Builders of small automatic machines need to carry a gripper or light tool back and forth between two exact positions, in places where a separate cylinder and guide won't fit. They want a pneumatic mini slide: an air cylinder and a precise guide in one flat block, driven by the machine's own valve. It works indoors on filtered air.

The maker is a small pneumatics firm with a precision machine shop. Tooling has to pay back over a few thousand pieces, and one or two fitters assemble and set each unit by hand. This is an upper-middle product: accuracy sells it, but buyers compare prices.

| Need | Target or limit |
|---|---|
| Volume | 2,000 a year |
| Stroke | 80 mm, a standard step |
| Air force at 6 bar, before friction | at least 40 N out, 35 N back |
| Supply | up to 8 bar |
| Arrival at either end | 250 g tool at 0.5 m/s, no metal-to-metal blow |
| Down force on front tool face, fully out | 40 N |
| Down force on middle of slide, retracted | 800 N |
| Free play at the tool | none |
| End positions, set without unbolting the unit | outer by 40 mm, inner by 3 mm |
| Size retracted, without fittings | 210 x 48 x 26 mm |
| Mass | 520 g |
| Air lines | both at the end away from the tool, leaving sideways or rearward; M3 fittings up to 8 mm across |
| Tool and base fixing | M4 screws and 7 mm centring sleeves on a 10 mm grid; base screws from above or below |
| Position sensing | 4 mm round-groove switches |
| Surroundings | 5 to 50 °C |

# The design

**What the brief fixes**

At 6 bar an 8 mm bore gives 50.3 mm² x 0.6 = 30 N, which is too little. A 10 mm bore gives 78.5 x 0.6 = 47 N out. With a 4 mm rod it gives about 40 N back. At 8 bar the thrust is 63 N.

Two load cases govern the guide. One is 800 N pressed on the retracted slide. The other is 40 N on the tool face at full reach, where the lever is longest. The moving parts weigh about 170 g, so with a 250 g tool at 0.5 m/s each end absorbs 0.42 x 0.5² / 2 = 0.053 J, plus the work of the air still pushing.

**Cylinder beside the stop channel, not under it**

Stacking everything is too tall: 13 mm for the bore and its walls, 8 mm for a stop channel and 7.5 mm for the slide and its gap make 28.5 mm, against 26. It also leaves the base screws no way down the middle. So the bore lies 15 mm to one side, and the channel runs under the slide. The body is 42 mm wide and 23.5 mm high. A 12 mm bore on the same axis would leave 0.9 mm of wall to the nearest switch groove; 10 mm leaves 1.9 mm.

**A guide without play**

Two guide rods in plain bushes are cheap. But 0.02 mm of clearance over a 50 mm bush becomes about 0.05 mm at a tool 120 mm away. Recirculating balls can be preloaded, but their return passages don't fit. Between the slide's 8 mm access holes and the raceway relief there are 3.9 mm, and a passage for 3.5 mm balls takes 3.7.

I choose two rows of twelve 3.5 mm balls in cages that travel half the stroke. The balls run in gothic arches at 40 degrees, so two rows resist every direction but travel. The fitter picks the ball size to set the preload. Slide and rails are hardened 440C, since aluminium would dent under the balls.

At full stroke 61.7 mm of slide is still between the rails, and the cage is 61 mm long. That leaves no room for creep. A 12-tooth brass pinion in each cage therefore rolls between an acetal rack in the rail and another in the slide, which forces the 40 mm travel.

**Driving the slide without bending the rod**

A rod screwed rigidly to the yoke would fight the preloaded guide over any misalignment. Instead a stainless cup on the rod's end sits in a T-slot of the aluminium yoke, with 0.25 mm of float each way across and 0.05 mm along. The rod carries thrust only.

The piston is two brass halves with back-to-back lip seals. Between them sit a guide ring and a magnet, which the switches sense through the wall. A bronze gland closes the front and an aluminium plug the rear.

Both air lines enter the rear cover. One feeds the rear chamber directly. The other uses a 3 mm duct beside the bore, closed in front by a pressed ball, and reaches the front chamber through an undercut around the gland's nose.

**Stops that set from outside**

A block on the slide's tail runs in the channel. It carries an M6 x 0.5 screw with a polyurethane pad, which meets a steel lug in the side wall. The lug's insert fits any of three places 16 mm apart, and the screw covers 16 mm, so the outer end sets over 48 mm without a gap. Aluminium blanks fill the other two places. The same cushion screw, fitted in the cover, sets the inner end over 3.5 mm.

Locknuts would be the usual way to hold these screws. The front one's nut would need a hole of about 14 mm through the cover for a socket spanner. That hole would break into a cover screw's head seat, whose centre is 9.6 mm away. So each screw runs in a slit nut of 42CrMo4, whose small clamp screw is reached from the rear with a key.

**How the pieces are made**

- **Housing:** extruded 6063-T6, because a 3 mm duct 143.5 mm long is a poor drilling job. One section gives the bore, duct, channel and switch grooves; stock stays in the bore and rail seats for finishing. It is then sawn, milled, honed and anodised.
- **Slide and rails:** sawn from drawn profile, milled soft (the slide is also tapped), hardened, then ground. Relief at the root of each arch clears the wheel.
- **Yoke, cover, stop block, inserts:** milled, with rounded pocket corners for stock cutters. The stop insert is 17-4PH, aged; the others are aluminium.
- **Cages and racks:** moulded acetal, in small simple tools with one pull and a side pin for the cage's axle hole.
- **Pinions:** turned, then hobbed.
- **Rod, cup, piston halves, gland, plug, cushion screws:** turned. The rod is also ground and the screws broached.
- **Thread clamps:** milled from tempered bar, tapped before slitting, then blackened.
- **Pads:** moulded, and free to bulge.
- **Bought:** balls, pins, seals, guide ring, magnet, screws, nut and port plugs.

**Order of assembly**

1. Press racks into rails and slide; fit pinions and greased balls to the cages.
2. Press the rails sideways into the housing and stake a lug at each end.
3. Feed in the slide from the front with each cage 4 mm past its tail. The pinions pass along the rails' relief until they meet the fixed racks, which sets the timing.
4. Fit duct ball and gland, then the piston from the rear, then the rod seal.
5. Fit yoke and cup, bore plug, stop block, cover and inserts.
6. Set both ends; test for leaks and stroke.

**Check against the brief**

- **Volume:** the processes suit 2,000 a year; cost and tooling payback must still be worked out.
- **Stroke:** met, 80 mm between pads.
- **Force:** met, 47 N out and 40 N back before friction.
- **8 bar:** the thinnest plain bore wall, 1.9 mm, sees 0.8 x 5 / 1.9 = 2 MPa against a yield of about 170, so strength is met. Sealing is to be tested on every unit.
- **Arrival:** to be tested. I estimate that a pad gives 1.2 mm at 8 bar and 0.08 J of impact, half as much again as the moving mass brings, with a 300 N peak. The nearest hard faces are 1.5 mm apart going in and 2 mm going out.
- **40 N at full reach:** met by calculation. The force acts 122 mm ahead of the cage's centre, a moment of 4.9 N m. The worst ball carries 29 N from it, about 1,400 MPa at the contact against 4,200 allowed, which leaves room for preload. The slide sees about 50 MPa at an access hole, at most 150 with the notch, against a yield of about 1,900.
- **800 N:** to be tested. Each ball carries 800 / 24 / sin 40° = 52 N. The posts between the side windows see about 37 MPa nominal, more at the corners.
- **Play:** to be tested on each unit, with another ball size if needed. At 50 °C the aluminium housing outgrows the steel between its walls by about 0.012 mm; the preload must be worked out to cover that.
- **End settings:** met, 48 and 3.5 mm.
- **Exact positions:** not shown. The slide rests on soft pads, whose squeeze varies with pressure, heat and wear. The drift must be measured and buyers asked what they allow; a firm stop behind each pad may be needed.
- **Size:** met, 186.5 x 42 x 23.5 mm including the rear screw.
- **Mass:** met, 460 g.
- **Air lines:** met. Side ports are 9.4 mm apart and rear ports 8.4, enough for 8 mm fittings.
- **Fixing and switches:** met. M4 holes and 7 mm sleeve seats share a 10 mm grid. Base screws drop through the retracted slide or enter from below, and two grooves take switches; their switching points are to be tested.
- **Temperature:** HNBR seals and polyurethane pads are chosen for it; to be tested at both limits.

Without air only friction holds the slide, so a vertical load falls. For vertical use the slide is therefore to be sold with a kit, at extra cost and not in the model yet: a piloted check valve, with a hand vent on its cylinder side, that goes into the air tube close to the port whose air bears the load. That is the front chamber's port if the tool hangs below the housing, and the rear chamber's if it stands above. The other air line pilots the valve. The kit's sheet must say to prop the load before venting, since the vent lets it down. How far the slide still sinks with a 250 g tool is to be tested before release for vertical use.

Some other weaknesses stay open. The yoke closes to 1.5 mm from the housing, a pinch point that the machine must guard; buyers have yet to agree to that. The clamp tilts its screw, so the front one's hole in the cover is set 0.4 mm aside. The cushion screws have no end stop and can be wound out, so they need one before release. Cage timing depends on the fitter placing both cages within about half a millimetre, and needs a gauge.

design.py (build123d, millimetres) builds the pieces and their assembly, and ends with product, the parts list, where each made piece names the folder of its shop programs. Its other words: bodies: what moves as one, the first standing still; joins: how the copies of a body hold; joints: a tree, each at 0 in the pose drawn; after: joints that move first; holds_by: the pair that keeps a setting, or hand, or load; stops: copies that meet at the end of a range; couples: gears, screws, belts and cables; order: each copy with the way it comes from, and how far; show: about six seconds of the product at work; stands: false if it is held, hung or bolted down; mounted: what a wall, door or bench holds; set: formed after fitting; planet: wheels on a carrier; yearly: how many are made in a year; spec: the ratings, loads, sizes and flows of such a product. Part 1 of 2:

FILE: design.py
"""Pneumatic mini slide: 10 mm bore, 80 mm stroke, on two ball-cage guides. It stands retracted."""

from math import acos, cos, pi, radians, sin, tan

from build123d import *


# In the pieces, x runs from the yoke's face to the rear, y from the slide's centre line, z from the base.
STROKE, FRONT_ADJUST, REAR_ADJUST = 80, 16, 3.5
RUNNING, SLIP, LEAD_IN = 0.04, 0.1, 0.3  # clearances come off the shaft
PITCH = {2.5: 0.45, 3: 0.5, 4: 0.7, 6: 0.5, 11: 0.5}  # M6 and M11 are fine threads
RUN_OUT = 3  # pitches of core hole under a blind thread
SCREW, SCREW_HOLE, SCREW_THREAD = 2.5, 2.7, 7.5  # ISO 4762 M2.5, class 10.9, tightened to 0.75 N m
HEAD_SEAT, HEAD_DEPTH = 5, 2.6
SLEEVE_D, SLEEVE_BORE, SLEEVE_L, SLEEVE_SEAT = 3.5, 2.8, 5, 2.6  # spring pins round the screws locate yoke and stop block on the slide
# The gland and all screws but those of the cushions and their clamps are set with thread-locking compound

# Tooling faces: ISO 261 M4 threads, and seats for 7 h7 centring sleeves
GRID, TOOL_THREAD, SEAT_D, SEAT_DEPTH = 10, 4, 7, 1.6

# Housing
HOUSING_X, HOUSING_L = 11.5, 143.5
NEAR, FAR, TOP = -16.5, 25.5, 23
SHOULDER = [(16.7, TOP), (20.7, 21.5), (FAR, 17)]  # the two facets of the far upper corner
REBATE_W, REBATE_Z = 0.7, 21.3
OPENING = 12.2  # half the width between the walls
FLOOR, CHANNEL_NEAR, CHANNEL_FAR, SHELF, WALL_ROOT_R = 8, -11.2, 7.5, 16, 1  # stop channel under the slide
SENSOR_D, SENSOR_MOUTH, SENSOR_TOP = 4.2, 3, (18.2, 19.4)  # C-slots for 4 mm round switches, section
SENSOR_SIDE = (22.5, 14.5)
MOUNT_HOLE, MOUNT_SEAT_Z = 4.5, 4  # for ISO 4762 M4 screws at 2.5 N m, put in through the slide
MOUNT_THREAD_XS = [15.5 + GRID * i for i in (0, 3, 8, 11)]  # M4 from below

# Yoke
YOKE_T, YOKE_BOTTOM, YOKE_INSET = 10, 0.5, 0.5
YOKE_SEATS = [(-GRID, 15), (0, 15), (GRID, 15), (0, 5)]
YOKE_DOWELS, DOWEL_D = [(-GRID, 5), (GRID, 5)], 5  # for ISO 2338 pins
DOWEL_DEPTH, DOWEL_PILOT = 5, 4.8
YOKE_SCREWS = [(-5.5, 20), (5.5, 20)]

# Slide
SLIDE_L, SLIDE_W, SLIDE_TOP = 144, 23.6, 23.5
SLIDE_BOTTOM, SLIDE_THREAD, FLANGE_T = 17, 9.5, 1.1  # the flange covers the balls
FIRST_HOLE, ACCESS_D = 7, 8
SLIDE_SEATS = [FIRST_HOLE + GRID * i for i in (0, 1, 4, 5)]
SLIDE_ACCESS = [FIRST_HOLE + GRID * i for i in (2, 3, 6, 7)]

# Guide: gothic arches, with depths from the balls' centre; the ISO 3290 balls are picked by size to set the preload
GUIDE_Y, GUIDE_Z, GUIDE_GAP, BALL_D = 10, 19.5, 2, 3.5
FLANK_R, CONTACT_ANGLE = 1.9, 40
RAIL_BACK, RAIL_H, RAIL_CHAMFER, RAIL_GRIP = 4.6, 4.2, 0.6, 0.02
RAIL_INSET, STAKE_Y, STAKE_W, STAKE_H = 0.8, 13.4, 1.6, 0.6  # each rail is pressed into its seat, and a lug is staked up at either end
RELIEF_W, SLIDE_RELIEF, RAIL_RELIEF, RACK_BACK = 1.5, 2.1, 3, 3.8  # the pinions pass along the rails' relief as the slide is fed in
CAGE_X, CAGE_L, CAGE_H, CAGE_T, CAGE_R = 82.2, 61, 5.4, 1.6, 1
POCKET_D, WINDOW_L, HUB_L, HUB_T = 3.65, 6.2, 3, 1.8
BALL_XS = [side * (5.5 + 4.5 * i) for side in (-1, 1) for i in range(6)]

# Racks and pinions, which keep the cages from creeping
MODULE, TEETH, SHIFT, PRESSURE, BACKLASH = 0.4, 12, 0.25, 20, 0.06
PINION_W, PINION_HOLE, RACK_TEETH = 1.3, 1.1, 40
RACK_SET_BACK = 1  # teeth; the slide is fed in with the cages 4 past its tail, and its racks carry the pinions until they meet those of the rails
AXLE_D, AXLE_L, AXLE_HOLE = 1, 5, 1.05
BEAD_W, CRUSH = 0.4, 0.2

# Cylinder
BORE, BORE_AT = 10, (15, 9.5)
ROD_D, ROD_TAPER = 4, 1  # the rod screw takes 0.3 N m, against the piston nut at 0.7 N m
SPIGOT_D, SPIGOT_L, SPIGOT_THREAD, FLATS, FLATS_L = 3, 20.5, 7.5, 2, 2.2
CUP_D, CUP_SOCKET, CUP_FLOOR, CUP_SLOT = 6.5, 4.1, 1.4, 3
FLOAT, END_PLAY = 0.25, 0.05  # of the cup in the yoke's T-slot, across and along
PISTON_X, PISTON_D, PISTON_HOLE, PISTON_VEE = 114, 9.6, 3.1, 5.1
PISTON_L, PISTON_LIP = 7, 1.2  # of one half
MAGNET_D, MAGNET_HOLE, MAGNET_W, MAGNET_SEAT = 8, 6, 3, 3.2
BAND_HOLE, BAND_W, BAND_SEAT = 8.5, 4.5, 4.7
GLAND_L, GLAND_GROOVE, GLAND_SPIGOT_END, GLAND_NOSE_D, GLAND_MOUTH = 20.5, 11, 14, 8, 4.5
GLAND_THREAD, GLAND_THREAD_END, GLAND_TAPPED, GLAND_SLOT_W, GLAND_SLOT_DEPTH = 11, 7, 8, 1.5, 1
GLAND_FLANGE_D, GLAND_FLANGE_T, GLAND_RELIEF, GLAND_RELIEF_D = 12, 1.5, 1.5, 10.2
PLUG_L, PLUG_GROOVE, PLUG_COLLAR_D, PLUG_COLLAR_T, COLLAR_PLAY = 17, 4.5, 11.4, 2, 0.2
FRONT_MOUTH, REAR_MOUTH, SEAL_MOUTH, MOUTH_ANGLE = 10.4, 10.6, 8.5, 30  # lead-ins for the seals

# Seals
LIP_SEAL_D, LIP_SEAL_W, SEAL_PLAY = 6, 2.2, 0.3
ROD_SEAL_D, ROD_SEAL_L, SNAP_D, SNAP_Z, SNAP_W = 8, 5, 8.8, 1.6, 1.2
SMALL_RING, COVER_RING, LARGE_RING, CORD, SQUEEZED, GROOVE_W = 3, 3.5, 8, 1, 0.8, 1.4

# Air ways: the duct runs beside the bore, and an undercut leads it into the front chamber
PORT, PORT_DEPTH, PORT_XS, AIR_HOLE = 3, 3.5, (4, 12), 2  # for ISO 261 M3 fittings up to 8 across
BLANKING_D, BLANKING_HEAD, BLANKING_L, WASHER_T = 4.6, 2, 3, 0.5
DUCT_D, DUCT_AT = 3, (21.8, 4.5)
DUCT_BALL, BALL_SEAT_D, BALL_SEAT_DEPTH = 3.5, 3.45, 4
UNDERCUT_X, UNDERCUT_W, UNDERCUT_D, UNDERCUT_OFFSET = 17, 2, 9, 3.3

# Side inserts: three places for the fixed stop
INSERT_XS = [67 + FRONT_ADJUST * i for i in range(3)]
INSERT_W, INSERT_H, INSERT_R, INSERT_CORNER, INSERT_PLAY = 8, 16.5, 2, 2.5, 0.1
INSERT_SCREW_Z, INSERT_SEAT, SIGHT_Z = 4, 5.5, 9.7
INSERT_T, INSERT_THREAD, SILL_Z, LUG_REACH = 4.5, 7, 9, 13

# Stop block
BLOCK_T, BLOCK_W = 9, 22
BLOCK_PLAY, BLOCK_STEP, BLOCK_FLARE, BLOCK_R = 0.5, 18, 21.5, 2.5  # it clears channel and rails, and is full width only above them
BLOCK_SCREWS = [(-5.5, 20), (0, 20)]

# Rear cover
COVER_T, POCKET_W, POCKET_DEPTH = 20, 26, 9.5
STEP_Y, STEP_Z, LEDGE_Y, LEDGE_Z = 14.5, 17, 20, 12  # the steps leave the sensor grooves open, lower ones
RACKING_D, RACKING_X, RACKING_Z, RACKING_DEPTH = 1.6, 12, 21.6, 2.5  # holds the cover in the anodising bath, depth
POCKET_R, POCKET_SHELF, KEY_HOLE, CUSHION_HOLE = 3.5, 10.5, 2.8, 7.5
CUSHION_LEAN = -0.4  # the clamp cocks the front cushion screw, and its hole in the cover lies where the tail then runs
COVER_SCREW, COVER_SCREWS = 3, [(-12, 4), (-2, 4), (8, 4)]  # ISO 4762 M3
COVER_HOLE, COVER_SEAT, COVER_SEAT_DEPTH = 3.4, 6, 6

# Cushion screws and their thread clamps
CUSHION, CUSHION_L, REAR_CUSHION_AT = 6, 22, (4.5, 15)
FRONT_CUSHION_AT = (-6.5, 12.5)
SOCKET, SOCKET_DEPTH, CHIP_ROOM = 3, 3, 1
PAD_D, PAD_L, PAD_ROOM, PAD_RECESS = 5.2, 5, 7, 3.5
PAD_STEM, PAD_SUNK, PAD_FOOT_D, PAD_FOOT = 3.2, 3, 3.8, 1
CLAMP_W, CLAMP_L, CLAMP_T, CLAMP_R, CLAMP_BACK, CLAMP_ARM = 8, 12, 6.5, 3, 4.2, 5.5  # its screw takes 0.4 N m
SLIT_Z, SLIT_W, HINGE_T = 3.3, 0.8, 0.9
CLAMP_PLAY, CLAMP_SUNK, CLAMP_WALL, CLAMP_HEAD_SEAT = 0.2, 4, 1.5, 5.5

BLOCK_X, COVER_X, RAIL_X = YOKE_T + SLIDE_L, HOUSING_X + HOUSING_L, HOUSING_X + RAIL_INSET
MOUNT_XS = [YOKE_T + x - HOUSING_X for x in SLIDE_ACCESS]
PINION_R, TOOTH_PITCH = MODULE * TEETH / 2, MODULE * pi
PINION_D = 2 * (PINION_R + MODULE * (1 + SHIFT))
RACK_L, RACK_SHIFT = RACK_TEETH * TOOTH_PITCH, round(STROKE / 4 / TOOTH_PITCH) * TOOTH_PITCH
FIXED_RACK_X, MOVING_RACK_X = [CAGE_X + RACK_SET_BACK * TOOTH_PITCH + shift for shift in (-RACK_SHIFT, RACK_SHIFT)]
RAIL_L, RAIL_SEAT_H, BLOCK_SIDE = HOUSING_L - 2 * RAIL_INSET, RAIL_H - RAIL_GRIP, GUIDE_Y + GUIDE_GAP / 2 - BLOCK_PLAY
ROD_X, CUP_L = HEAD_DEPTH + CUP_FLOOR, CUP_SLOT - END_PLAY
ROD_L, RING_GROOVE_D = PISTON_X - ROD_X, BORE - 2 * SQUEEZED
GLAND_CORE_DEPTH = GLAND_TAPPED + RUN_OUT * PITCH[GLAND_THREAD]
UNDERCUT_AT = tuple(Vector(BORE_AT) + (Vector(DUCT_AT) - Vector(BORE_AT)).normalized() * UNDERCUT_OFFSET)[:2]
AIR_WAYS = [BORE_AT, DUCT_AT]
PORTS = [(x, z) for x, (_, z) in zip(PORT_XS, AIR_WAYS)]
PORT_REACH = [FAR - y + 0.75 * AIR_HOLE for y, _ in AIR_WAYS]

YOKE_OUTLINE = [(NEAR + YOKE_INSET, YOKE_BOTTOM), (FAR - YOKE_INSET, YOKE_BOTTOM), (FAR - YOKE_INSET, SHOULDER[2][1] + YOKE_INSET),
                SHOULDER[1], SHOULDER[0], (NEAR + YOKE_INSET, TOP)]
BLOCK_OUTLINE = [(-BLOCK_SIDE, FLOOR + BLOCK_PLAY), (CHANNEL_FAR - BLOCK_PLAY, FLOOR + BLOCK_PLAY), (CHANNEL_FAR - BLOCK_PLAY, BLOCK_STEP, BLOCK_R), (BLOCK_SIDE, BLOCK_STEP),
                 (BLOCK_SIDE, BLOCK_FLARE, BLOCK_R), (BLOCK_W / 2, TOP), (-BLOCK_W / 2, TOP), (-BLOCK_SIDE, BLOCK_FLARE, BLOCK_R)]
REBATE = [(NEAR + REBATE_W, TOP), (NEAR + REBATE_W, REBATE_Z), (NEAR, REBATE_Z)]
COVER_OUTLINE = [(NEAR, 0), (FAR, 0), (FAR, LEDGE_Z), (LEDGE_Y, LEDGE_Z), (LEDGE_Y, STEP_Z), (STEP_Y, STEP_Z), (STEP_Y, TOP), *REBATE]
POCKET_OUTLINE = [(POCKET_W / 2, TOP + 5), (-POCKET_W / 2, TOP + 5), (-POCKET_W / 2, FLOOR - 1, POCKET_R), (CHANNEL_FAR + 1, FLOOR - 1, POCKET_R),
                  (CHANNEL_FAR + 1, POCKET_SHELF), (POCKET_W / 2, POCKET_SHELF, POCKET_R)]
SUB, LOW = Mode.SUBTRACT, (Align.CENTER, Align.CENTER, Align.MIN)


def facing_front(x, points):
    return Locations(*[Location((x, y, z), (0, -90, 0)) for y, z in points])


def facing_rear(x, points):
    return Locations(*[Location((x, y, z), (0, 90, 0)) for y, z in points])


def facing_side(y, points):
    return Locations(*[Location((x, y, z), (90 if y < 0 else -90, 0, 0)) for x, z in points])


def blind_thread(d, depth):
    Hole(d / 2, depth)
    Hole((d - PITCH[d]) / 2, depth + RUN_OUT * PITCH[d])


def beside(at, y):
    return at[0] + y, at[1]


def rounded(outline):
    """A face from corners (y, z), or (y, z, radius)."""
    with BuildSketch() as sketch:
        Polygon(*[corner[:2] for corner in outline], align=None)
        for y, z, radius in [corner for corner in outline if len(corner) == 3]:
            fillet(sketch.vertices().sort_by_distance((y, z, 0))[0], radius)
    return sketch.sketch


def rectangle(y0, z0, y1, z1, radius):
    return [(y0, z0, radius), (y1, z0, radius), (y1, z1, radius), (y0, z1, radius)]


def clamp_room(at, back, below):
    """The room for a thread clamp whose thread is at this place; it reaches so far behind the thread, and so far below it."""
    y, z = at
    return rectangle(y - back, z - below, y + CLAMP_L - CLAMP_BACK + CLAMP_PLAY, z + CLAMP_W / 2 + CLAMP_PLAY, CLAMP_R + CLAMP_PLAY)


FRONT_CLAMP_ROOM = clamp_room(FRONT_CUSHION_AT, CLAMP_W, CLAMP_W)
REAR_CLAMP_ROOM = clamp_room(REAR_CUSHION_AT, CUSHION, CLAMP_W / 2 + CLAMP_PLAY)
PAD_STEP = rectangle(REAR_CUSHION_AT[0] - PAD_ROOM / 2, FLOOR - PAD_ROOM / 2, BLOCK_SIDE + PAD_ROOM / 2, REAR_CUSHION_AT[1] + PAD_ROOM / 2, PAD_ROOM / 2)


def raceway(relief, stock):
    """A gothic arch with its relief, as (depth, height) from the balls' centre."""
    with BuildSketch() as groove:
        for angle, mode in ((CONTACT_ANGLE, Mode.ADD), (-CONTACT_ANGLE, Mode.INTERSECT)):
            with PolarLocations(FLANK_R - BALL_D / 2, 1, 180 + angle):
                Circle(FLANK_R - stock, mode=mode)
        Rectangle(relief, RELIEF_W, align=(Align.MIN, Align.CENTER))
    return groove.sketch


def rail_section(stock=0):
    back, h, lead = RAIL_BACK + stock, RAIL_H / 2 + stock, RAIL_CHAMFER + 2 * stock
    half = [(back, h - lead), (back - lead, h), (GUIDE_GAP / 2, h)]
    with BuildSketch() as section:
        Polygon(*half, *[(y, -z) for y, z in half[::-1]], align=None)
        add(raceway(RAIL_RELIEF, stock), mode=SUB)
    return section.sketch


def slide_section(stock=0):
    side, under = GUIDE_Y - GUIDE_GAP / 2, SLIDE_TOP - FLANGE_T
    half = [(side, SLIDE_BOTTOM), (side, under), (SLIDE_W / 2, under), (SLIDE_W / 2, SLIDE_TOP + stock)]
    groove = raceway(SLIDE_RELIEF, stock)
    with BuildSketch() as section:
        Polygon(*half, *[(-y, z) for y, z in half[::-1]], align=None)
        with Locations(Location((-GUIDE_Y, GUIDE_Z)), Location((GUIDE_Y, GUIDE_Z), 180)):
            add(groove, mode=SUB)
    return section.sketch


def housing_section(stock=0):
    """The extruded section; stock stays in the bore and the rail seats."""
    with BuildSketch() as section:
        add(rounded([(NEAR, 0), (FAR, 0), *SHOULDER[::-1], (OPENING, TOP), (OPENING, SHELF), (CHANNEL_FAR, SHELF), (CHANNEL_FAR, FLOOR),
                     (CHANNEL_NEAR, FLOOR, WALL_ROOT_R), (CHANNEL_NEAR, GUIDE_Z), (-OPENING, GUIDE_Z), (-OPENING, TOP), *REBATE]))
        with Locations((0, GUIDE_Z)):
            Rectangle(2 * (GUIDE_Y + RAIL_BACK - stock), RAIL_SEAT_H - 2 * stock, mode=SUB)
        with Locations(Location(SENSOR_TOP, 90), Location(SENSOR_SIDE)):
            Circle(SENSOR_D / 2, mode=SUB)
            Rectangle(SENSOR_D, SENSOR_MOUTH, align=(Align.MIN, Align.CENTER), mode=SUB)
        with Locations(BORE_AT):
            Circle(BORE / 2 - stock, mode=SUB)
        with Locations(DUCT_AT):
            Circle(DUCT_D / 2, mode=SUB)
    return section.sketch


def make_housing(staked=True):
    with BuildPart() as housing:
        extrude(Plane.YZ * housing_section(), HOUSING_L, dir=(1, 0, 0))
        with BuildSketch(Plane.XZ.offset(-NEAR)):
            with Locations(*[(x - HOUSING_X, 0) for x in INSERT_XS]):
                RectangleRounded(INSERT_W, 2 * INSERT_H, INSERT_R)
        extrude(amount=-INSERT_T, mode=SUB)
        with BuildSketch(Plane.XZ.offset(-NEAR)):
            with Locations(*[(x - HOUSING_X, SILL_Z) for x in INSERT_XS]):
                RectangleRounded(INSERT_W, INSERT_H - SILL_Z, INSERT_R, align=(Align.CENTER, Align.MIN))
        extrude(amount=NEAR - CHANNEL_NEAR, mode=SUB)
        with facing_side(NEAR + INSERT_T, [(x - HOUSING_X, INSERT_SCREW_Z) for x in INSERT_XS]):
            blind_thread(SCREW, INSERT_THREAD)
        with Locations(*[(x, 0, MOUNT_SEAT_Z) for x in MOUNT_XS]):
            Hole(MOUNT_HOLE / 2, FLOOR)
            Cylinder(ACCESS_D / 2, FLOOR, align=LOW, mode=SUB)
        with Locations(*[(x, 0, 0) for x in MOUNT_THREAD_XS]):
            Hole(TOOL_THREAD / 2, FLOOR)
        with Locations(*[(x, 0, 0) for x in MOUNT_XS + MOUNT_THREAD_XS]):
            Hole(SEAT_D / 2, SEAT_DEPTH)
        with facing_front(0, [BORE_AT]):
            Hole((GLAND_FLANGE_D + COLLAR_PLAY) / 2, GLAND_FLANGE_T)
            blind_thread(GLAND_THREAD, GLAND_TAPPED)
        with facing_front(0, [DUCT_AT]):
            Hole(BALL_SEAT_D / 2, BALL_SEAT_DEPTH)
        with facing_rear(UNDERCUT_X, [UNDERCUT_AT]):
            Cylinder(UNDERCUT_D / 2, UNDERCUT_W, align=LOW, mode=SUB)
        with facing_rear(HOUSING_L, [BORE_AT]):
            Hole(PLUG_COLLAR_D / 2, PLUG_COLLAR_T)
        for end, mouth in ((facing_rear(GLAND_CORE_DEPTH, [BORE_AT]), FRONT_MOUTH), (facing_front(HOUSING_L - PLUG_COLLAR_T, [BORE_AT]), REAR_MOUTH)):
            with end:
                Cone(mouth / 2, BORE / 2, (mouth - BORE) / 2 / tan(radians(MOUTH_ANGLE)), align=LOW, mode=SUB)
        with facing_rear(HOUSING_L, COVER_SCREWS):
            blind_thread(COVER_SCREW, SCREW_THREAD)
        if staked:
            for rise, mode in ((0, Mode.ADD), (-2 * STAKE_H, SUB)):
                with Locations(*[(x, y, GUIDE_Z - RAIL_SEAT_H / 2 + rise) for x in (0, RAIL_INSET + RAIL_L) for y in (-STAKE_Y, STAKE_Y)]):
                    Box(RAIL_INSET, STAKE_W, STAKE_H, align=(Align.MIN, Align.CENTER, Align.MIN), mode=mode)
    return housing.part


def make_rail():
    with BuildPart() as rail:
        with BuildSketch(Plane.YZ):
            add(rail_section())
        extrude(amount=RAIL_L)
        with BuildSketch(Plane.XZ):
            with Locations((FIXED_RACK_X - RAIL_X, 0)):
                SlotCenterToCenter(RACK_L, RELIEF_W)
        extrude(amount=-RACK_BACK, mode=SUB)
    return rail.part


def make_slide():
    with BuildPart() as slide:
        with BuildSketch(Plane.YZ):
            add(slide_section())
        extrude(amount=SLIDE_L)
        with BuildSketch(Plane.XZ.offset(GUIDE_Y)):
            with Locations((MOVING_RACK_X - YOKE_T, GUIDE_Z)):
                SlotCenterToCenter(RACK_L, RELIEF_W)
        pocket = extrude(amount=-RACK_BACK, mode=SUB)
        mirror(pocket, Plane.XZ, mode=SUB)
        with Locations(*[(x, 0, SLIDE_TOP) for x in SLIDE_SEATS]):
            CounterBoreHole(TOOL_THREAD / 2, SEAT_D / 2, SEAT_DEPTH)
        with Locations(*[(x, 0, SLIDE_TOP) for x in SLIDE_ACCESS]):
            Hole(ACCESS_D / 2)
        for end in (facing_front(0, YOKE_SCREWS), facing_rear(SLIDE_L, BLOCK_SCREWS)):
            with end:
                Hole(SLEEVE_D / 2, SLEEVE_SEAT)
                blind_thread(SCREW, SLIDE_THREAD)
    return slide.part


def make_cage():
    """The balls snap into round pockets. The pinion's pin is a slip fit; the floor of its hole and the slide's flange keep it in."""
    with BuildPart() as cage:
        with BuildSketch(Plane.XZ):
            RectangleRounded(CAGE_L, CAGE_H, CAGE_R)
        extrude(amount=CAGE_T / 2, both=True)
        Box(HUB_L, HUB_T, CAGE_H)
        Box(WINDOW_L, HUB_T, RELIEF_W, mode=SUB)
        with Locations(*[(x, 0, 0) for x in BALL_XS]):
            Sphere(POCKET_D / 2, rotation=(90, 0, 0), mode=SUB)
        with Locations((0, 0, CAGE_H / 2)):
            Hole(AXLE_HOLE / 2, AXLE_L)
    return cage.part


def make_pinion():
    base, root = PINION_R * cos(radians(PRESSURE)), PINION_R - MODULE * (1.25 - SHIFT)
    thickness = TOOTH_PITCH / 2 + 2 * SHIFT * MODULE * tan(radians(PRESSURE)) - BACKLASH

    def involute(r):
        return tan(acos(base / r)) - acos(base / r)

    angles = [(r, thickness / 2 / PINION_R + involute(PINION_R) - involute(r)) for r in (base, PINION_R, PINION_D / 2)]
    upper = [(r * cos(a), r * sin(a)) for r, a in angles]
    lower = [(x, -y) for x, y in upper]
    with BuildSketch() as tooth:
        with BuildLine():
            Polyline(upper[0], (0, 0), lower[0])
            ThreePointArc(*lower)
            ThreePointArc(lower[2], (PINION_D / 2, 0), upper[2])
            ThreePointArc(*upper)
        make_face()
    with BuildPart() as pinion:
        with BuildSketch():
            Circle(root)
            with PolarLocations(0, TEETH):
                add(tooth.sketch)
            Circle(PINION_HOLE / 2, mode=SUB)
        extrude(amount=PINION_W / 2, both=True)
    return pinion.part


def make_rack():
    """It ends in half a gap, so that the pinion rolls on. A bead along each side of its back is crushed as it goes into its pocket."""
    tip, depth = PINION_R + MODULE * (SHIFT - 1), 2.25 * MODULE
    mouth = TOOTH_PITCH / 2 + 2 * MODULE * tan(radians(PRESSURE))
    with BuildPart() as rack:
        with BuildSketch():
            with Locations((0, tip)):
                Rectangle(RACK_L, RACK_BACK - tip, align=(Align.CENTER, Align.MIN))
                with GridLocations(TOOTH_PITCH, 0, RACK_TEETH + 1, 1):
                    Trapezoid(mouth, depth, 90 - PRESSURE, align=(Align.CENTER, Align.MIN), mode=SUB)
        extrude(amount=(RELIEF_W - SLIP) / 2, both=True)
        with Locations((0, RACK_BACK - BEAD_W, 0)):
            Box(RACK_L, BEAD_W, RELIEF_W + CRUSH)
    return rack.part


def make_yoke():
    with BuildPart() as yoke:
        with BuildSketch(Plane.YZ):
            Polygon(*YOKE_OUTLINE, align=None)
        extrude(amount=YOKE_T)
        with facing_front(0, YOKE_SEATS):
            CounterBoreHole(TOOL_THREAD / 2, SEAT_D / 2, SEAT_DEPTH)
        with facing_front(0, YOKE_DOWELS):
            Hole(DOWEL_D / 2, DOWEL_DEPTH)
            Hole(DOWEL_PILOT / 2, DOWEL_DEPTH + CHIP_ROOM)
        with facing_front(0, YOKE_SCREWS):
            CounterBoreHole(SCREW_HOLE / 2, HEAD_SEAT / 2, HEAD_DEPTH)
        with facing_rear(YOKE_T, YOKE_SCREWS):
            Hole(SLEEVE_D / 2, SLEEVE_SEAT)
        with facing_front(0, [BORE_AT]):
            Hole(HEAD_SEAT / 2, HEAD_DEPTH)
        for d, length in ((CUP_D, CUP_SLOT), (ROD_D, YOKE_T - HEAD_DEPTH)):
            with BuildSketch(Plane.YZ.offset(HEAD_DEPTH)):
                SlotCenterPoint((FAR, BORE_AT[1]), BORE_AT, d + 2 * FLOAT)
            extrude(amount=length, mode=SUB)
    return yoke.part


def make_stop_block():
    with BuildPart() as block:
        with BuildSketch(Plane.YZ):
            add(rounded(BLOCK_OUTLINE))
        extrude(amount=BLOCK_T)
        with BuildSketch(Plane.YZ):
            add(rounded(FRONT_CLAMP_ROOM))
        extrude(amount=CLAMP_SUNK, mode=SUB)
        with BuildSketch(Plane.YZ.offset(BLOCK_T)):
            add(rounded(PAD_STEP))
        extrude(amount=-PAD_RECESS, mode=SUB)
        with facing_rear(BLOCK_T, BLOCK_SCREWS):
            CounterBoreHole(SCREW_HOLE / 2, HEAD_SEAT / 2, HEAD_DEPTH)
        with facing_front(0, BLOCK_SCREWS):
            Hole(SLEEVE_D / 2, SLEEVE_SEAT)
        with facing_rear(BLOCK_T, [FRONT_CUSHION_AT]):
            Hole((CUSHION + CLAMP_PLAY) / 2)
        with facing_rear(BLOCK_T, [beside(FRONT_CUSHION_AT, CLAMP_ARM)]):
            CounterBoreHole(SCREW_HOLE / 2, CLAMP_HEAD_SEAT / 2, BLOCK_T - CLAMP_SUNK - CLAMP_WALL)
    return block.part


def make_rear_cover():
    with BuildPart() as cover:
        with BuildSketch(Plane.YZ):
            Polygon(*COVER_OUTLINE, align=None)
        extrude(amount=COVER_T)
        with BuildSketch(Plane.YZ):
            add(rounded(POCKET_OUTLINE))
        extrude(amount=POCKET_DEPTH, mode=SUB)
        with BuildSketch(Plane.YZ.offset(POCKET_DEPTH)):
            add(rounded(REAR_CLAMP_ROOM))
        extrude(amount=CLAMP_T, mode=SUB)
        for at, d in ((REAR_CUSHION_AT, CUSHION + CLAMP_PLAY), (beside(FRONT_CUSHION_AT, CUSHION_LEAN), CUSHION_HOLE), (beside(FRONT_CUSHION_AT, CLAMP_ARM), KEY_HOLE)):
            with facing_rear(COVER_T, [at]):
                Hole(d / 2)
        with facing_rear(COVER_T, [beside(REAR_CUSHION_AT, CLAMP_ARM)]):
            CounterBoreHole(SCREW_HOLE / 2, CLAMP_HEAD_SEAT / 2, COVER_T - POCKET_DEPTH - CLAMP_T - CLAMP_WALL)
        with facing_rear(COVER_T, COVER_SCREWS):
            CounterBoreHole(COVER_HOLE / 2, COVER_SEAT / 2, COVER_SEAT_DEPTH)
        with facing_rear(COVER_T, AIR_WAYS):
            Hole(AIR_HOLE / 2)
            blind_thread(PORT, PORT_DEPTH)
        with facing_front(0, AIR_WAYS):
            Hole(COVER_RING / 2 + CORD, SQUEEZED)
        for port, reach in zip(PORTS, PORT_REACH):
            with facing_side(FAR, [port]):
                Hole(PORT / 2, PORT_DEPTH)
                Hole((PORT - PITCH[PORT]) / 2, reach)
        with facing_side(NEAR, [(RACKING_X, RACKING_Z)]):
            Hole(RACKING_D / 2, RACKING_DEPTH)
    return cover.part


def make_insert(stop):
    """A blank, or the fixed stop: its lug stands in the channel, and a slot behind the lug shows the cushion."""
    w, h = INSERT_W - INSERT_PLAY, INSERT_H - INSERT_PLAY / 2
    with BuildPart() as insert:
        with BuildSketch(Plane.XZ) as outline:
            Rectangle(w, h, align=(Align.CENTER, Align.MIN))
            fillet(outline.vertices().group_by(Axis.Y)[-1], INSERT_CORNER)
            if stop:
                with Locations((0, SIGHT_Z)):
                    RectangleRounded(w, h, INSERT_R, align=Align.MIN, mode=SUB)
        extrude(amount=-INSERT_T)
        if stop:
            with BuildSketch(Plane.XZ):
                add(rounded([(-w / 2, SIGHT_Z, INSERT_R), (0, SIGHT_Z), (0, h), (-w / 2, h, INSERT_CORNER)]))
            extrude(amount=-LUG_REACH)
        with Locations(Location((0, 0, INSERT_SCREW_Z), (90, 0, 0))):
            CounterBoreHole(SCREW_HOLE / 2, INSERT_SEAT / 2, HEAD_DEPTH)
    return insert.part


def make_stop_insert():
    return make_insert(True)


def make_blank_insert():
    return make_insert(False)


def make_thread_clamp():
    """A nut of tempered bar (30 HRC as sold) that is tapped and then slit. Its screw draws the front leaf to the seated one and jams the cushion screw's flanks, the way that the blow acts."""
    with BuildPart() as clamp:
        with BuildSketch():
            with Locations((-CLAMP_BACK, 0)):
                RectangleRounded(CLAMP_L, CLAMP_W, CLAMP_R, align=(Align.MIN, Align.CENTER))
        extrude(amount=CLAMP_T)
        Hole(CUSHION / 2)
        with Locations((CLAMP_ARM, 0, CLAMP_T)):
            CounterBoreHole(SCREW / 2, SCREW_HOLE / 2, CLAMP_T - SLIT_Z)
        with Locations((HINGE_T - CLAMP_BACK, 0, SLIT_Z)):
            Box(CLAMP_L, CLAMP_W, SLIT_W, align=(Align.MIN, Align.CENTER, Align.MIN), mode=SUB)
    return clamp.part


def turned(*outline):
    """A round piece from its half section, as (diameter, z)."""
    with BuildPart() as piece:
        with BuildSketch(Plane.XZ):
            Polygon(*[(d / 2, z) for d, z in outline], align=None)
        revolve(axis=Axis.Z)
    return piece.part


def heel(d, z):
    return [(d - 2 * LEAD_IN, z), (d, z + LEAD_IN)]


def nose(d, z):
    return [(d, z - LEAD_IN), (d - 2 * LEAD_IN, z)]


def cut_groove(d, z, width):
    """Takes a ring out of the piece in hand, down to the diameter d."""
    add(turned((d, z), (2 * BORE, z), (2 * BORE, z + width), (d, z + width)), mode=SUB)


ROD_OUTSIDE = [(ROD_D - RUNNING - 2 * LEAD_IN, 0), (ROD_D - RUNNING, ROD_TAPER), (ROD_D - RUNNING, ROD_L), (SPIGOT_D, ROD_L), *nose(SPIGOT_D, ROD_L + SPIGOT_L)]
PISTON_OUTSIDE = [(PISTON_D, 0), *[(d, PISTON_L - seat / 2) for d, seat in ((PISTON_D, BAND_SEAT), (BAND_HOLE - RUNNING, BAND_SEAT), (BAND_HOLE - RUNNING, MAGNET_SEAT),
                                                                            (MAGNET_HOLE - SLIP, MAGNET_SEAT), (MAGNET_HOLE - SLIP, 0))]]
GLAND_OUTSIDE = [(GLAND_FLANGE_D, 0), (GLAND_FLANGE_D, GLAND_FLANGE_T), (GLAND_THREAD, GLAND_FLANGE_T), *nose(GLAND_THREAD, GLAND_THREAD_END),
                 (BORE - RUNNING, GLAND_THREAD_END), *nose(BORE - RUNNING, GLAND_SPIGOT_END), (GLAND_NOSE_D, GLAND_SPIGOT_END), *nose(GLAND_NOSE_D, GLAND_L)]
PLUG_OUTSIDE = [(PLUG_COLLAR_D - COLLAR_PLAY, 0), (PLUG_COLLAR_D - COLLAR_PLAY, PLUG_COLLAR_T), (BORE - SLIP, PLUG_COLLAR_T), *nose(BORE - SLIP, PLUG_L)]


def make_rod():
    """Two flats hold it while the piston nut is tightened."""
    with BuildPart() as rod:
        add(turned((0, 0), *ROD_OUTSIDE, (0, ROD_L + SPIGOT_L)))
        blind_thread(SCREW, SCREW_THREAD)
        with Locations((0, 0, ROD_L + SPIGOT_L - FLATS_L)):
            with GridLocations(FLATS + SPIGOT_D, 0, 2, 1):
                Box(SPIGOT_D, SPIGOT_D, FLATS_L, align=LOW, mode=SUB)
    return rod.part


def make_coupling_cup():
    """It is screwed to the rod alone, and floats in the yoke's T-slot; the screw's head, loose in its hole, keeps it from sliding out."""
    return turned((SCREW_HOLE, 0), (CUP_D, 0), (CUP_D, CUP_L), (CUP_SOCKET, CUP_L), (CUP_SOCKET, CUP_FLOOR), (SCREW_HOLE, CUP_FLOOR))


def make_piston_half():
    """The countersinks of the two halves make a vee, which presses the O-ring on the rod and on both of them."""
    with BuildPart() as half:
        add(turned((PISTON_HOLE, 0), *PISTON_OUTSIDE, (PISTON_VEE, PISTON_L), (PISTON_HOLE, PISTON_L - (PISTON_VEE - PISTON_HOLE) / 2)))
        cut_groove(LIP_SEAL_D, PISTON_LIP, LIP_SEAL_W + SEAL_PLAY)
    return half.part


def make_gland():
    """The rod seal goes into an open pocket in front of the bearing. The nose keeps the piston's seal off the undercut if the stop insert is out."""
    pocket, lead = ROD_SEAL_L + SEAL_PLAY, (SEAL_MOUTH - ROD_SEAL_D) / 2 / tan(radians(MOUTH_ANGLE))
    with BuildPart() as gland:
        add(turned((SEAL_MOUTH, 0), *GLAND_OUTSIDE, (GLAND_MOUTH, GLAND_L), (GLAND_MOUTH, GLAND_SPIGOT_END), (ROD_D, GLAND_SPIGOT_END - 0.1),
                   (ROD_D, pocket), (ROD_SEAL_D, pocket), (ROD_SEAL_D, lead)))
        cut_groove(GLAND_RELIEF_D, GLAND_FLANGE_T, GLAND_RELIEF)
        cut_groove(RING_GROOVE_D, GLAND_GROOVE, GROOVE_W)
        with Locations((0, 0, SNAP_Z)):
            Cylinder(SNAP_D / 2, SNAP_W, align=LOW, mode=SUB)
        Box(2 * GLAND_FLANGE_D, GLAND_SLOT_W, GLAND_SLOT_DEPTH, align=LOW, mode=SUB)
    return gland.part


def make_bore_plug():
    """It closes the rear of the bore and fills the room that the piston doesn't use."""
    with BuildPart() as plug:
        add(turned((DUCT_D, 0), *PLUG_OUTSIDE, (DUCT_D, PLUG_L)))
        cut_groove(RING_GROOVE_D, PLUG_GROOVE, GROOVE_W)
    return plug.part


def make_cushion_screw():
    with BuildPart() as screw:
        add(turned((0, 0), *heel(CUSHION, 0), *nose(CUSHION, CUSHION_L), (0, CUSHION_L)))
        Hole(PAD_STEM / 2, PAD_SUNK)
        with Locations((0, 0, PAD_SUNK - PAD_FOOT)):
            Cylinder(PAD_FOOT_D / 2, PAD_FOOT, align=LOW, mode=SUB)
        with Locations((0, 0, CUSHION_L)):
            Hole(SOCKET / 2, SOCKET_DEPTH + CHIP_ROOM)
        with BuildSketch(Plane.XY.offset(CUSHION_L)):
            RegularPolygon(SOCKET / 2, 6, major_radius=False)
        extrude(amount=-SOCKET_DEPTH, mode=SUB)
    return screw.part


def make_cushion_pad():
    """Polyurethane of 95 Shore A; it stands free on the screw's end, and gives 1.2 under 0.08 J at 8 bar. Its foot snaps into a groove."""
    return turned((0, -PAD_L), *heel(PAD_D, -PAD_L), (PAD_D, 0), (PAD_STEM, 0), (PAD_STEM, PAD_SUNK - PAD_FOOT), (PAD_FOOT_D, PAD_SUNK - PAD_FOOT), *nose(PAD_FOOT_D, PAD_SUNK), (0, PAD_SUNK))


# Bought parts


def make_screw(d, length):
    head, key = {2.5: (4.5, 2), 3: (5.5, 2.5)}[d]
    with BuildPart() as screw:
        add(turned((0, -length), (0.76 * d, -length), (d, 0.12 * d - length), (d, 0), (head, 0), (head, 0.9 * d), (head - 0.2 * d, d), (0, d)))
        with BuildSketch(Plane.XY.offset(d)):
            RegularPolygon(key / 2, 6, major_radius=False)
        extrude(amount=-0.55 * d, mode=SUB)
    return screw.part


def make_nut():
    with BuildPart() as nut:
        with BuildSketch():
            RegularPolygon(5.5 / 2, 6, major_radius=False)
            Circle(SPIGOT_D / 2, mode=SUB)
        extrude(amount=2.4)
        add(turned((SPIGOT_D, 2.4), (5.2, 2.4), (4.4, 4), (SPIGOT_D, 4)))
    return nut.part


def make_lip_seal(inner, outer, width):
    """A U-cup, open toward +z, with its lips drawn into the faces that they press on."""
    return turned((inner + 0.1, 0), (outer - 0.1, 0), (outer + 0.4, width - 0.3), (outer - 0.8, width), (outer - 1.4, width / 2),
                  (inner + 1.4, width / 2), (inner + 0.8, width), (inner - 0.4, width - 0.3))


def make_rod_seal():
    """A wiper lip in front, a bead that snaps into the gland's groove, and a U-cup toward the chamber."""
    back = SNAP_Z + SNAP_W
    with BuildPart() as seal:
        add(turned((ROD_D - 0.3, 0), (ROD_D + 0.6, 0), (ROD_SEAL_D - 0.1, SNAP_Z - 0.4), (ROD_SEAL_D - 0.1, SNAP_Z), (SNAP_D, SNAP_Z), (SNAP_D, SNAP_Z + SNAP_W / 2),
                   (ROD_SEAL_D - 0.1, back), (ROD_D + 0.1, back), (ROD_D + 0.1, SNAP_Z / 2)))
        add(Pos(0, 0, back) * make_lip_seal(ROD_D, ROD_SEAL_D, ROD_SEAL_L - back))
    return seal.part


def make_spring_pin():
    with BuildPart() as pin:
        with BuildSketch():
            Circle(SLEEVE_D / 2)
            Circle(SLEEVE_BORE / 2, mode=SUB)
            Rectangle(SLEEVE_D, 0.2, align=(Align.MIN, Align.CENTER), mode=SUB)
        extrude(amount=SLEEVE_L / 2, both=True)
    return pin.part


def make_ring(inner, outer, width):
    return turned((inner, 0), (outer, 0), (outer, width), (inner, width))


def make_port_plug():
    with BuildPart() as plug:
        add(turned((0, -BLANKING_L), (PORT, -BLANKING_L), (PORT, 0), (BLANKING_D, 0), (BLANKING_D, BLANKING_HEAD), (0, BLANKING_HEAD)))
        with Locations((0, 0, BLANKING_HEAD)):
            Box(BLANKING_D, 0.8, 2, mode=SUB)
    return plug.part


def point(x, y, z):
    """The product stands a quarter turn from its pieces, with the yoke toward -y."""
    return [-y, x, z]


def station(x, y=0, z=0):
    return Location(point(x, y, z), (0, 0, 90))


def to_rear(x, at):
    """A place on an axis along the product; the piece's z points to the rear, its x to the far side."""
    return station(x, *at) * Plane.YZ.location


def to_front(x, at):
    return to_rear(x, at) * Rot(180, 0, 0)

SIDES = {"near": -1, "far": 1}
COVER_END = COVER_X + COVER_T
FRONT_CUSHION_X, REAR_CUSHION_X = INSERT_XS[0] + STROKE + PAD_L, BLOCK_X + BLOCK_T - PAD_RECESS + PAD_L
CLAMPS = [(BLOCK_X + CLAMP_SUNK, FRONT_CUSHION_AT), (COVER_X + POCKET_DEPTH + CLAMP_T, REAR_CUSHION_AT)]  # their seats
PISTON_END = PISTON_X + 2 * PISTON_L

if __name__ == "__main__":
    rail, rack, cage, pinion = make_rail(), make_rack(), make_cage(), make_pinion()
    blank, half, clamp, pad = make_blank_insert(), make_piston_half(), make_thread_clamp(), make_cushion_pad()
    yoke_screw, block_screw, short_screw = [make_screw(SCREW, length) for length in (16, 12, 8)]
    cover_screw, cushion_screw, spring_pin = make_screw(COVER_SCREW, 20), make_cushion_screw(), make_spring_pin()
    ball, axle, port_plug, washer = Sphere(BALL_D / 2), Cylinder(AXLE_D / 2, AXLE_L, align=LOW), make_port_plug(), make_ring(PORT, BLANKING_D, WASHER_T)
    small_ring, cover_ring, large_ring = [Torus((d + CORD) / 2, CORD / 2) for d in (SMALL_RING, COVER_RING, LARGE_RING)]
    piston_seal = make_lip_seal(LIP_SEAL_D, BORE, LIP_SEAL_W)
    rows = [station(0, side * GUIDE_Y, GUIDE_Z) * Rot(90 - 90 * side, 0, 0) for side in SIDES.values()]  # the piece's y points outward
    halves = [to_rear(PISTON_X, BORE_AT), to_front(PISTON_END, BORE_AT)]
    assembly = Compound(children=[
        station(HOUSING_X) * make_housing(),  # Housing-1
        *[row * Pos(RAIL_X, 0, 0) * rail for row in rows],  # Rail
        *[row * Pos(FIXED_RACK_X, 0, 0) * rack for row in rows],  # Rack
        *[row * Pos(MOVING_RACK_X, 0, 0) * Rot(180, 0, 0) * rack for row in rows],  # Rack
        *[station(CAGE_X, side * GUIDE_Y, GUIDE_Z) * cage for side in SIDES.values()],  # Cage
        *[row * Pos(CAGE_X + x, 0, 0) * ball for row in rows for x in BALL_XS],  # Ball
        *[row * Pos(CAGE_X, 0, 0) * pinion for row in rows],  # Pinion
        *[station(CAGE_X, side * GUIDE_Y, GUIDE_Z + CAGE_H / 2 - AXLE_L) * axle for side in SIDES.values()],  # Pinion pin
        station(YOKE_T) * make_slide(),  # Slide-1
        station(0) * make_yoke(),  # Yoke-1
        *[to_rear(x, at) * spring_pin for x, places in ((YOKE_T, YOKE_SCREWS), (BLOCK_X, BLOCK_SCREWS)) for at in places],  # Spring pin
        *[to_front(HEAD_DEPTH, at) * yoke_screw for at in YOKE_SCREWS],  # Yoke screw
        to_front(HEAD_DEPTH, BORE_AT) * short_screw,  # Rod screw-1
        to_rear(HEAD_DEPTH, BORE_AT) * make_coupling_cup(),  # Coupling cup-1
        to_rear(ROD_X, BORE_AT) * make_rod(),  # Rod-1
        *[place * half for place in halves],  # Piston half
        *[place * Pos(0, 0, PISTON_LIP + LIP_SEAL_W + SEAL_PLAY) * Rot(180, 0, 0) * piston_seal for place in halves],  # Piston seal
        to_rear(PISTON_X + PISTON_L - MAGNET_W / 2, BORE_AT) * make_ring(MAGNET_HOLE, MAGNET_D, MAGNET_W),  # Magnet-1
        to_rear(PISTON_X + PISTON_L - BAND_W / 2, BORE_AT) * make_ring(BAND_HOLE, BORE - 2 * RUNNING, BAND_W),  # Guide ring-1
        to_rear(PISTON_X + PISTON_L, BORE_AT) * small_ring,  # Piston O-ring-1
        to_rear(PISTON_END, BORE_AT) * make_nut(),  # Piston nut-1
        to_rear(HOUSING_X, BORE_AT) * make_gland(),  # Gland-1
        to_rear(HOUSING_X, BORE_AT) * make_rod_seal(),  # Rod seal-1
        to_rear(HOUSING_X + GLAND_GROOVE + GROOVE_W / 2, BORE_AT) * large_ring,  # Bore O-ring-1
        to_rear(HOUSING_X + BALL_SEAT_DEPTH / 2, DUCT_AT) * Sphere(DUCT_BALL / 2),  # Duct ball-1
        to_front(COVER_X, BORE_AT) * make_bore_plug(),  # Bore plug-1
        to_rear(COVER_X - PLUG_GROOVE - GROOVE_W / 2, BORE_AT) * large_ring,  # Bore O-ring-2
        station(BLOCK_X) * make_stop_block(),  # Stop block-1
        *[to_rear(BLOCK_X + BLOCK_T - HEAD_DEPTH, at) * block_screw for at in BLOCK_SCREWS],  # Block screw
        station(COVER_X) * make_rear_cover(),  # Rear cover-1
        *[to_rear(COVER_X + SQUEEZED / 2, at) * cover_ring for at in AIR_WAYS],  # Cover O-ring
        *[to_rear(COVER_END - COVER_SEAT_DEPTH, at) * cover_screw for at in COVER_SCREWS],  # Cover screw
        *[to_rear(COVER_END, at) * washer for at in AIR_WAYS],  # Sealing ring
        *[to_rear(COVER_END + WASHER_T, at) * port_plug for at in AIR_WAYS],  # Port plug
        to_rear(FRONT_CUSHION_X, FRONT_CUSHION_AT) * cushion_screw,  # Front cushion screw-1
        to_rear(REAR_CUSHION_X, REAR_CUSHION_AT) * cushion_screw,  # Rear cushion screw-1
        to_rear(FRONT_CUSHION_X, FRONT_CUSHION_AT) * pad,  # Cushion pad-1
        to_rear(REAR_CUSHION_X, REAR_CUSHION_AT) * pad,  # Cushion pad-2
        *[to_rear(x - CLAMP_T, at) * clamp for x, at in CLAMPS],  # Thread clamp
        *[to_rear(x + CLAMP_WALL, beside(at, CLAMP_ARM)) * short_screw for x, at in CLAMPS],  # Clamp screw
        station(INSERT_XS[0], NEAR) * make_stop_insert(),  # Stop insert-1
        *[station(x, NEAR) * blank for x in INSERT_XS[1:]],  # Blank insert
        *[station(x, NEAR + HEAD_DEPTH, INSERT_SCREW_Z) * Rot(90, 0, 0) * short_screw for x in INSERT_XS],  # Insert screw
    ])


def copies(name, first, last):
    return [f"{name}-{n}" for n in range(first, last + 1)]


def thread(male, d, start, end):
    return {"male": male, "d": d, "pitch": PITCH[d], "from": start, "to": end}


def put(names, way, travel):
    return {"put": names, "from": way, "travel": travel}


def adjuster(travel):
    return {"type": "screw", "axis": FRONT, "pitch": PITCH[CUSHION], "range": [0, 360 * travel / PITCH[CUSHION]]}


FRONT, REAR, UP = [0, -1, 0], [0, 1, 0], [0, 0, 1]
ROWS = [(n, name, side, copies("Ball", (n - 1) * len(BALL_XS) + 1, n * len(BALL_XS))) for n, (name, side) in enumerate(SIDES.items(), 1)]
ROLL = radians(PINION_R)  # mm a degree
ANODISED = {"material": "aluminium 6061-T6", "finish": "anodised aluminium"}
CUSHION_SCREW = {"folder": "cushion_screw", "material": "stainless steel 303", "finish": "stainless steel", "threads": [thread(True, CUSHION, [0, 0, 0], [0, 0, CUSHION_L])]}
HNBR = {"material": "rubber HNBR", "finish": "black rubber"}

product = {
    "name": "Pneumatic mini slide, 10 mm bore, 80 mm stroke",
    "yearly": 2000,
    "pieces": {
        "Housing": {"folder": "housing", **ANODISED, "material": "aluminium 6063-T6", "set": True, "threads": [thread(False, GLAND_THREAD, [GLAND_FLANGE_T, *BORE_AT], [GLAND_TAPPED, *BORE_AT])]},
        "Rear cover": {"folder": "rear_cover", **ANODISED},
        "Yoke": {"folder": "yoke", **ANODISED},
        "Stop block": {"folder": "stop_block", **ANODISED},
        "Blank insert": {"folder": "blank_insert", **ANODISED},
        "Stop insert": {"folder": "stop_insert", "material": "stainless steel 17-4PH", "finish": "stainless steel"},
        "Slide": {"folder": "slide", "material": "stainless steel 440C", "finish": "stainless steel"},
        "Rail": {"folder": "rail", "material": "stainless steel 440C", "finish": "stainless steel"},
        "Cage": {"folder": "cage", "material": "acetal (POM)", "finish": "white plastic"},
        "Rack": {"folder": "rack", "material": "acetal (POM)", "finish": "black plastic"},
        "Pinion": {"folder": "pinion", "material": "brass C360", "finish": "brass"},
        "Rod": {"folder": "rod", "material": "stainless steel 303", "finish": "stainless steel"},
        "Coupling cup": {"folder": "coupling_cup", "material": "stainless steel 303", "finish": "stainless steel"},
        "Piston half": {"folder": "piston_half", "material": "brass C360", "finish": "brass"},
        "Gland": {"folder": "gland", "material": "bronze CuSn12", "finish": "bronze", "threads": [thread(True, GLAND_THREAD, [0, 0, GLAND_FLANGE_T + GLAND_RELIEF], [0, 0, GLAND_THREAD_END])]},
        "Bore plug": {"folder": "bore_plug", "material": "aluminium 6061-T6", "finish": "aluminium"},
        "Front cushion screw": CUSHION_SCREW,
        "Rear cushion screw": CUSHION_SCREW,
        "Cushion pad": {"folder": "cushion_pad", "material": "rubber PU", "finish": "black rubber"},
        "Thread clamp": {"folder": "thread_clamp", "material": "alloy steel 42CrMo4", "finish": "blackened steel", "threads": [thread(False, CUSHION, [0, 0, 0], [0, 0, CLAMP_T])]},
        "Ball": {"bought": f"BALL {BALL_D}"},
        "Duct ball": {"bought": f"BALL {DUCT_BALL}"},
        "Pinion pin": {"bought": f"ISO2338 {AXLE_D}x{AXLE_L}"},
        "Spring pin": {"bought": f"slotted spring pin ISO 13337 {SLEEVE_D} x {SLEEVE_L}", "material": "spring steel", "finish": "blackened steel"},
        "Yoke screw": {"bought": "ISO4762 M2.5x16", "finish": "zinc steel"},
        "Rod screw": {"bought": "ISO4762 M2.5x8", "finish": "zinc steel"},
        "Block screw": {"bought": "ISO4762 M2.5x12", "finish": "zinc steel"},
        "Insert screw": {"bought": "ISO4762 M2.5x8", "finish": "zinc steel"},
        "Clamp screw": {"bought": "ISO4762 M2.5x8", "finish": "zinc steel"},
        "Cover screw": {"bought": "ISO4762 M3x20", "finish": "zinc steel"},
        "Piston nut": {"bought": "ISO10511 M3"},
        "Piston O-ring": {"bought": f"ORING {SMALL_RING}x{CORD}", **HNBR},
        "Cover O-ring": {"bought": f"ORING {COVER_RING}x{CORD}", **HNBR},
        "Bore O-ring": {"bought": f"ORING {LARGE_RING}x{CORD}", **HNBR},
        "Piston seal": {"bought": "pneumatic piston lip seal 10 x 6 x 2.2, HNBR", **HNBR},
        "Rod seal": {"bought": "self-retaining pneumatic rod seal and wiper 4 x 8 x 5, HNBR", **HNBR},
        "Guide ring": {"bought": "piston guide ring 10 x 8.5 x 4.5", "material": "acetal (POM)", "finish": "white plastic"},
        "Magnet": {"bought": "ring magnet NdFeB 8 x 6 x 3, axial", "material": "NdFeB", "finish": "nickel", "grams": 0.5},
        "Port plug": {"bought": "slotted blanking plug M3", "material": "brass", "finish": "nickel", "threads": [thread(True, PORT, [0, 0, 0], [0, 0, -BLANKING_L])]},
        "Sealing ring": {"bought": "sealing ring for M3 fittings, 3 x 4.6 x 0.5", "material": "PA6", "finish": "white plastic"},
    },
    "bodies": {
        "housing": ["Housing-1"],
        "slide": ["Slide-1", "Rack-3", "Rack-4", *copies("Spring pin", 1, 4), "Yoke-1", *copies("Yoke screw", 1, 2), "Stop block-1", *copies("Block screw", 1, 2), "Thread clamp-1", "Clamp screw-1",
                  "Rod screw-1", "Coupling cup-1", "Rod-1", *copies("Piston half", 1, 2), *copies("Piston seal", 1, 2), "Magnet-1", "Guide ring-1", "Piston O-ring-1", "Piston nut-1"],
        "front cushion": ["Front cushion screw-1", "Cushion pad-1"],
        "rear cushion": ["Rear cushion screw-1", "Cushion pad-2"],
        **{f"{name} cage": [f"Cage-{n}", f"Pinion pin-{n}", *balls] for n, name, _, balls in ROWS},
        **{f"{name} pinion": [f"Pinion-{n}"] for n, name, _, _ in ROWS},
    },
    "joins": [  # the thread-locking compound is not listed
        ["Duct ball-1", "Housing-1", "press"], ["Rod seal-1", "Gland-1", "snap"], ["Cushion pad-1", "Front cushion screw-1", "snap"], ["Cushion pad-2", "Rear cushion screw-1", "snap"],
        *[join for n in (1, 2) for join in ([f"Rail-{n}", "Housing-1", "press"], ["Housing-1", f"Rail-{n}", "stake"], [f"Rack-{n}", f"Rail-{n}", "press"], [f"Rack-{n + 2}", "Slide-1", "press"])],
        *[[pin, "Slide-1", "press"] for pin in copies("Spring pin", 1, 4)],
        *[[ball, f"Cage-{n}", "snap"] for n, _, _, balls in ROWS for ball in balls],
    ],
    "joints": [
        {"name": "stroke", "type": "slide", "on": "housing", "moves": "slide", "at": point(CAGE_X, 0, GUIDE_Z), "axis": FRONT, "range": [0, STROKE]},
        *[{"name": f"{name} cage", "type": "slide", "on": "housing", "moves": f"{name} cage", "at": point(CAGE_X, side * GUIDE_Y, GUIDE_Z), "axis": FRONT, "range": [0, STROKE / 2]} for _, name, side, _ in ROWS],
        *[{"name": f"{name} pinion", "type": "hinge", "on": f"{name} cage", "moves": f"{name} pinion", "at": point(CAGE_X, side * GUIDE_Y, GUIDE_Z), "axis": [0, 0, -side]} for _, name, side, _ in ROWS],
        # The front end sets over 48 mm: 16 by this screw, and 32 by moving the stop insert, which has no joint
        {"name": "front setting", "on": "slide", "moves": "front cushion", "at": point(BLOCK_X, *FRONT_CUSHION_AT), **adjuster(FRONT_ADJUST), "holds_by": ["Thread clamp-1", "Front cushion screw-1"]},
        {"name": "rear setting", "on": "housing", "moves": "rear cushion", "at": point(COVER_END, *REAR_CUSHION_AT), **adjuster(REAR_ADJUST), "holds_by": ["Thread clamp-2", "Rear cushion screw-1"],
         "after": {"stroke": 2 * REAR_ADJUST}},
    ],
    "stops": [{"joint": "stroke", "at": 0, "between": ["Stop block-1", "Cushion pad-2"]}, {"joint": "stroke", "at": STROKE, "between": ["Cushion pad-1", "Stop insert-1"]}],
    "couples": [couple for n, name, _, _ in ROWS for couple in (
        {"follows": f"{name} pinion", "drive": "stroke", "ratio": 0.5 / ROLL, "between": [f"Pinion-{n}", f"Rack-{n + 2}"], "planet": True},
        {"follows": f"{name} cage", "drive": f"{name} pinion", "ratio": ROLL, "between": [f"Pinion-{n}", f"Rack-{n}"], "planet": True})],
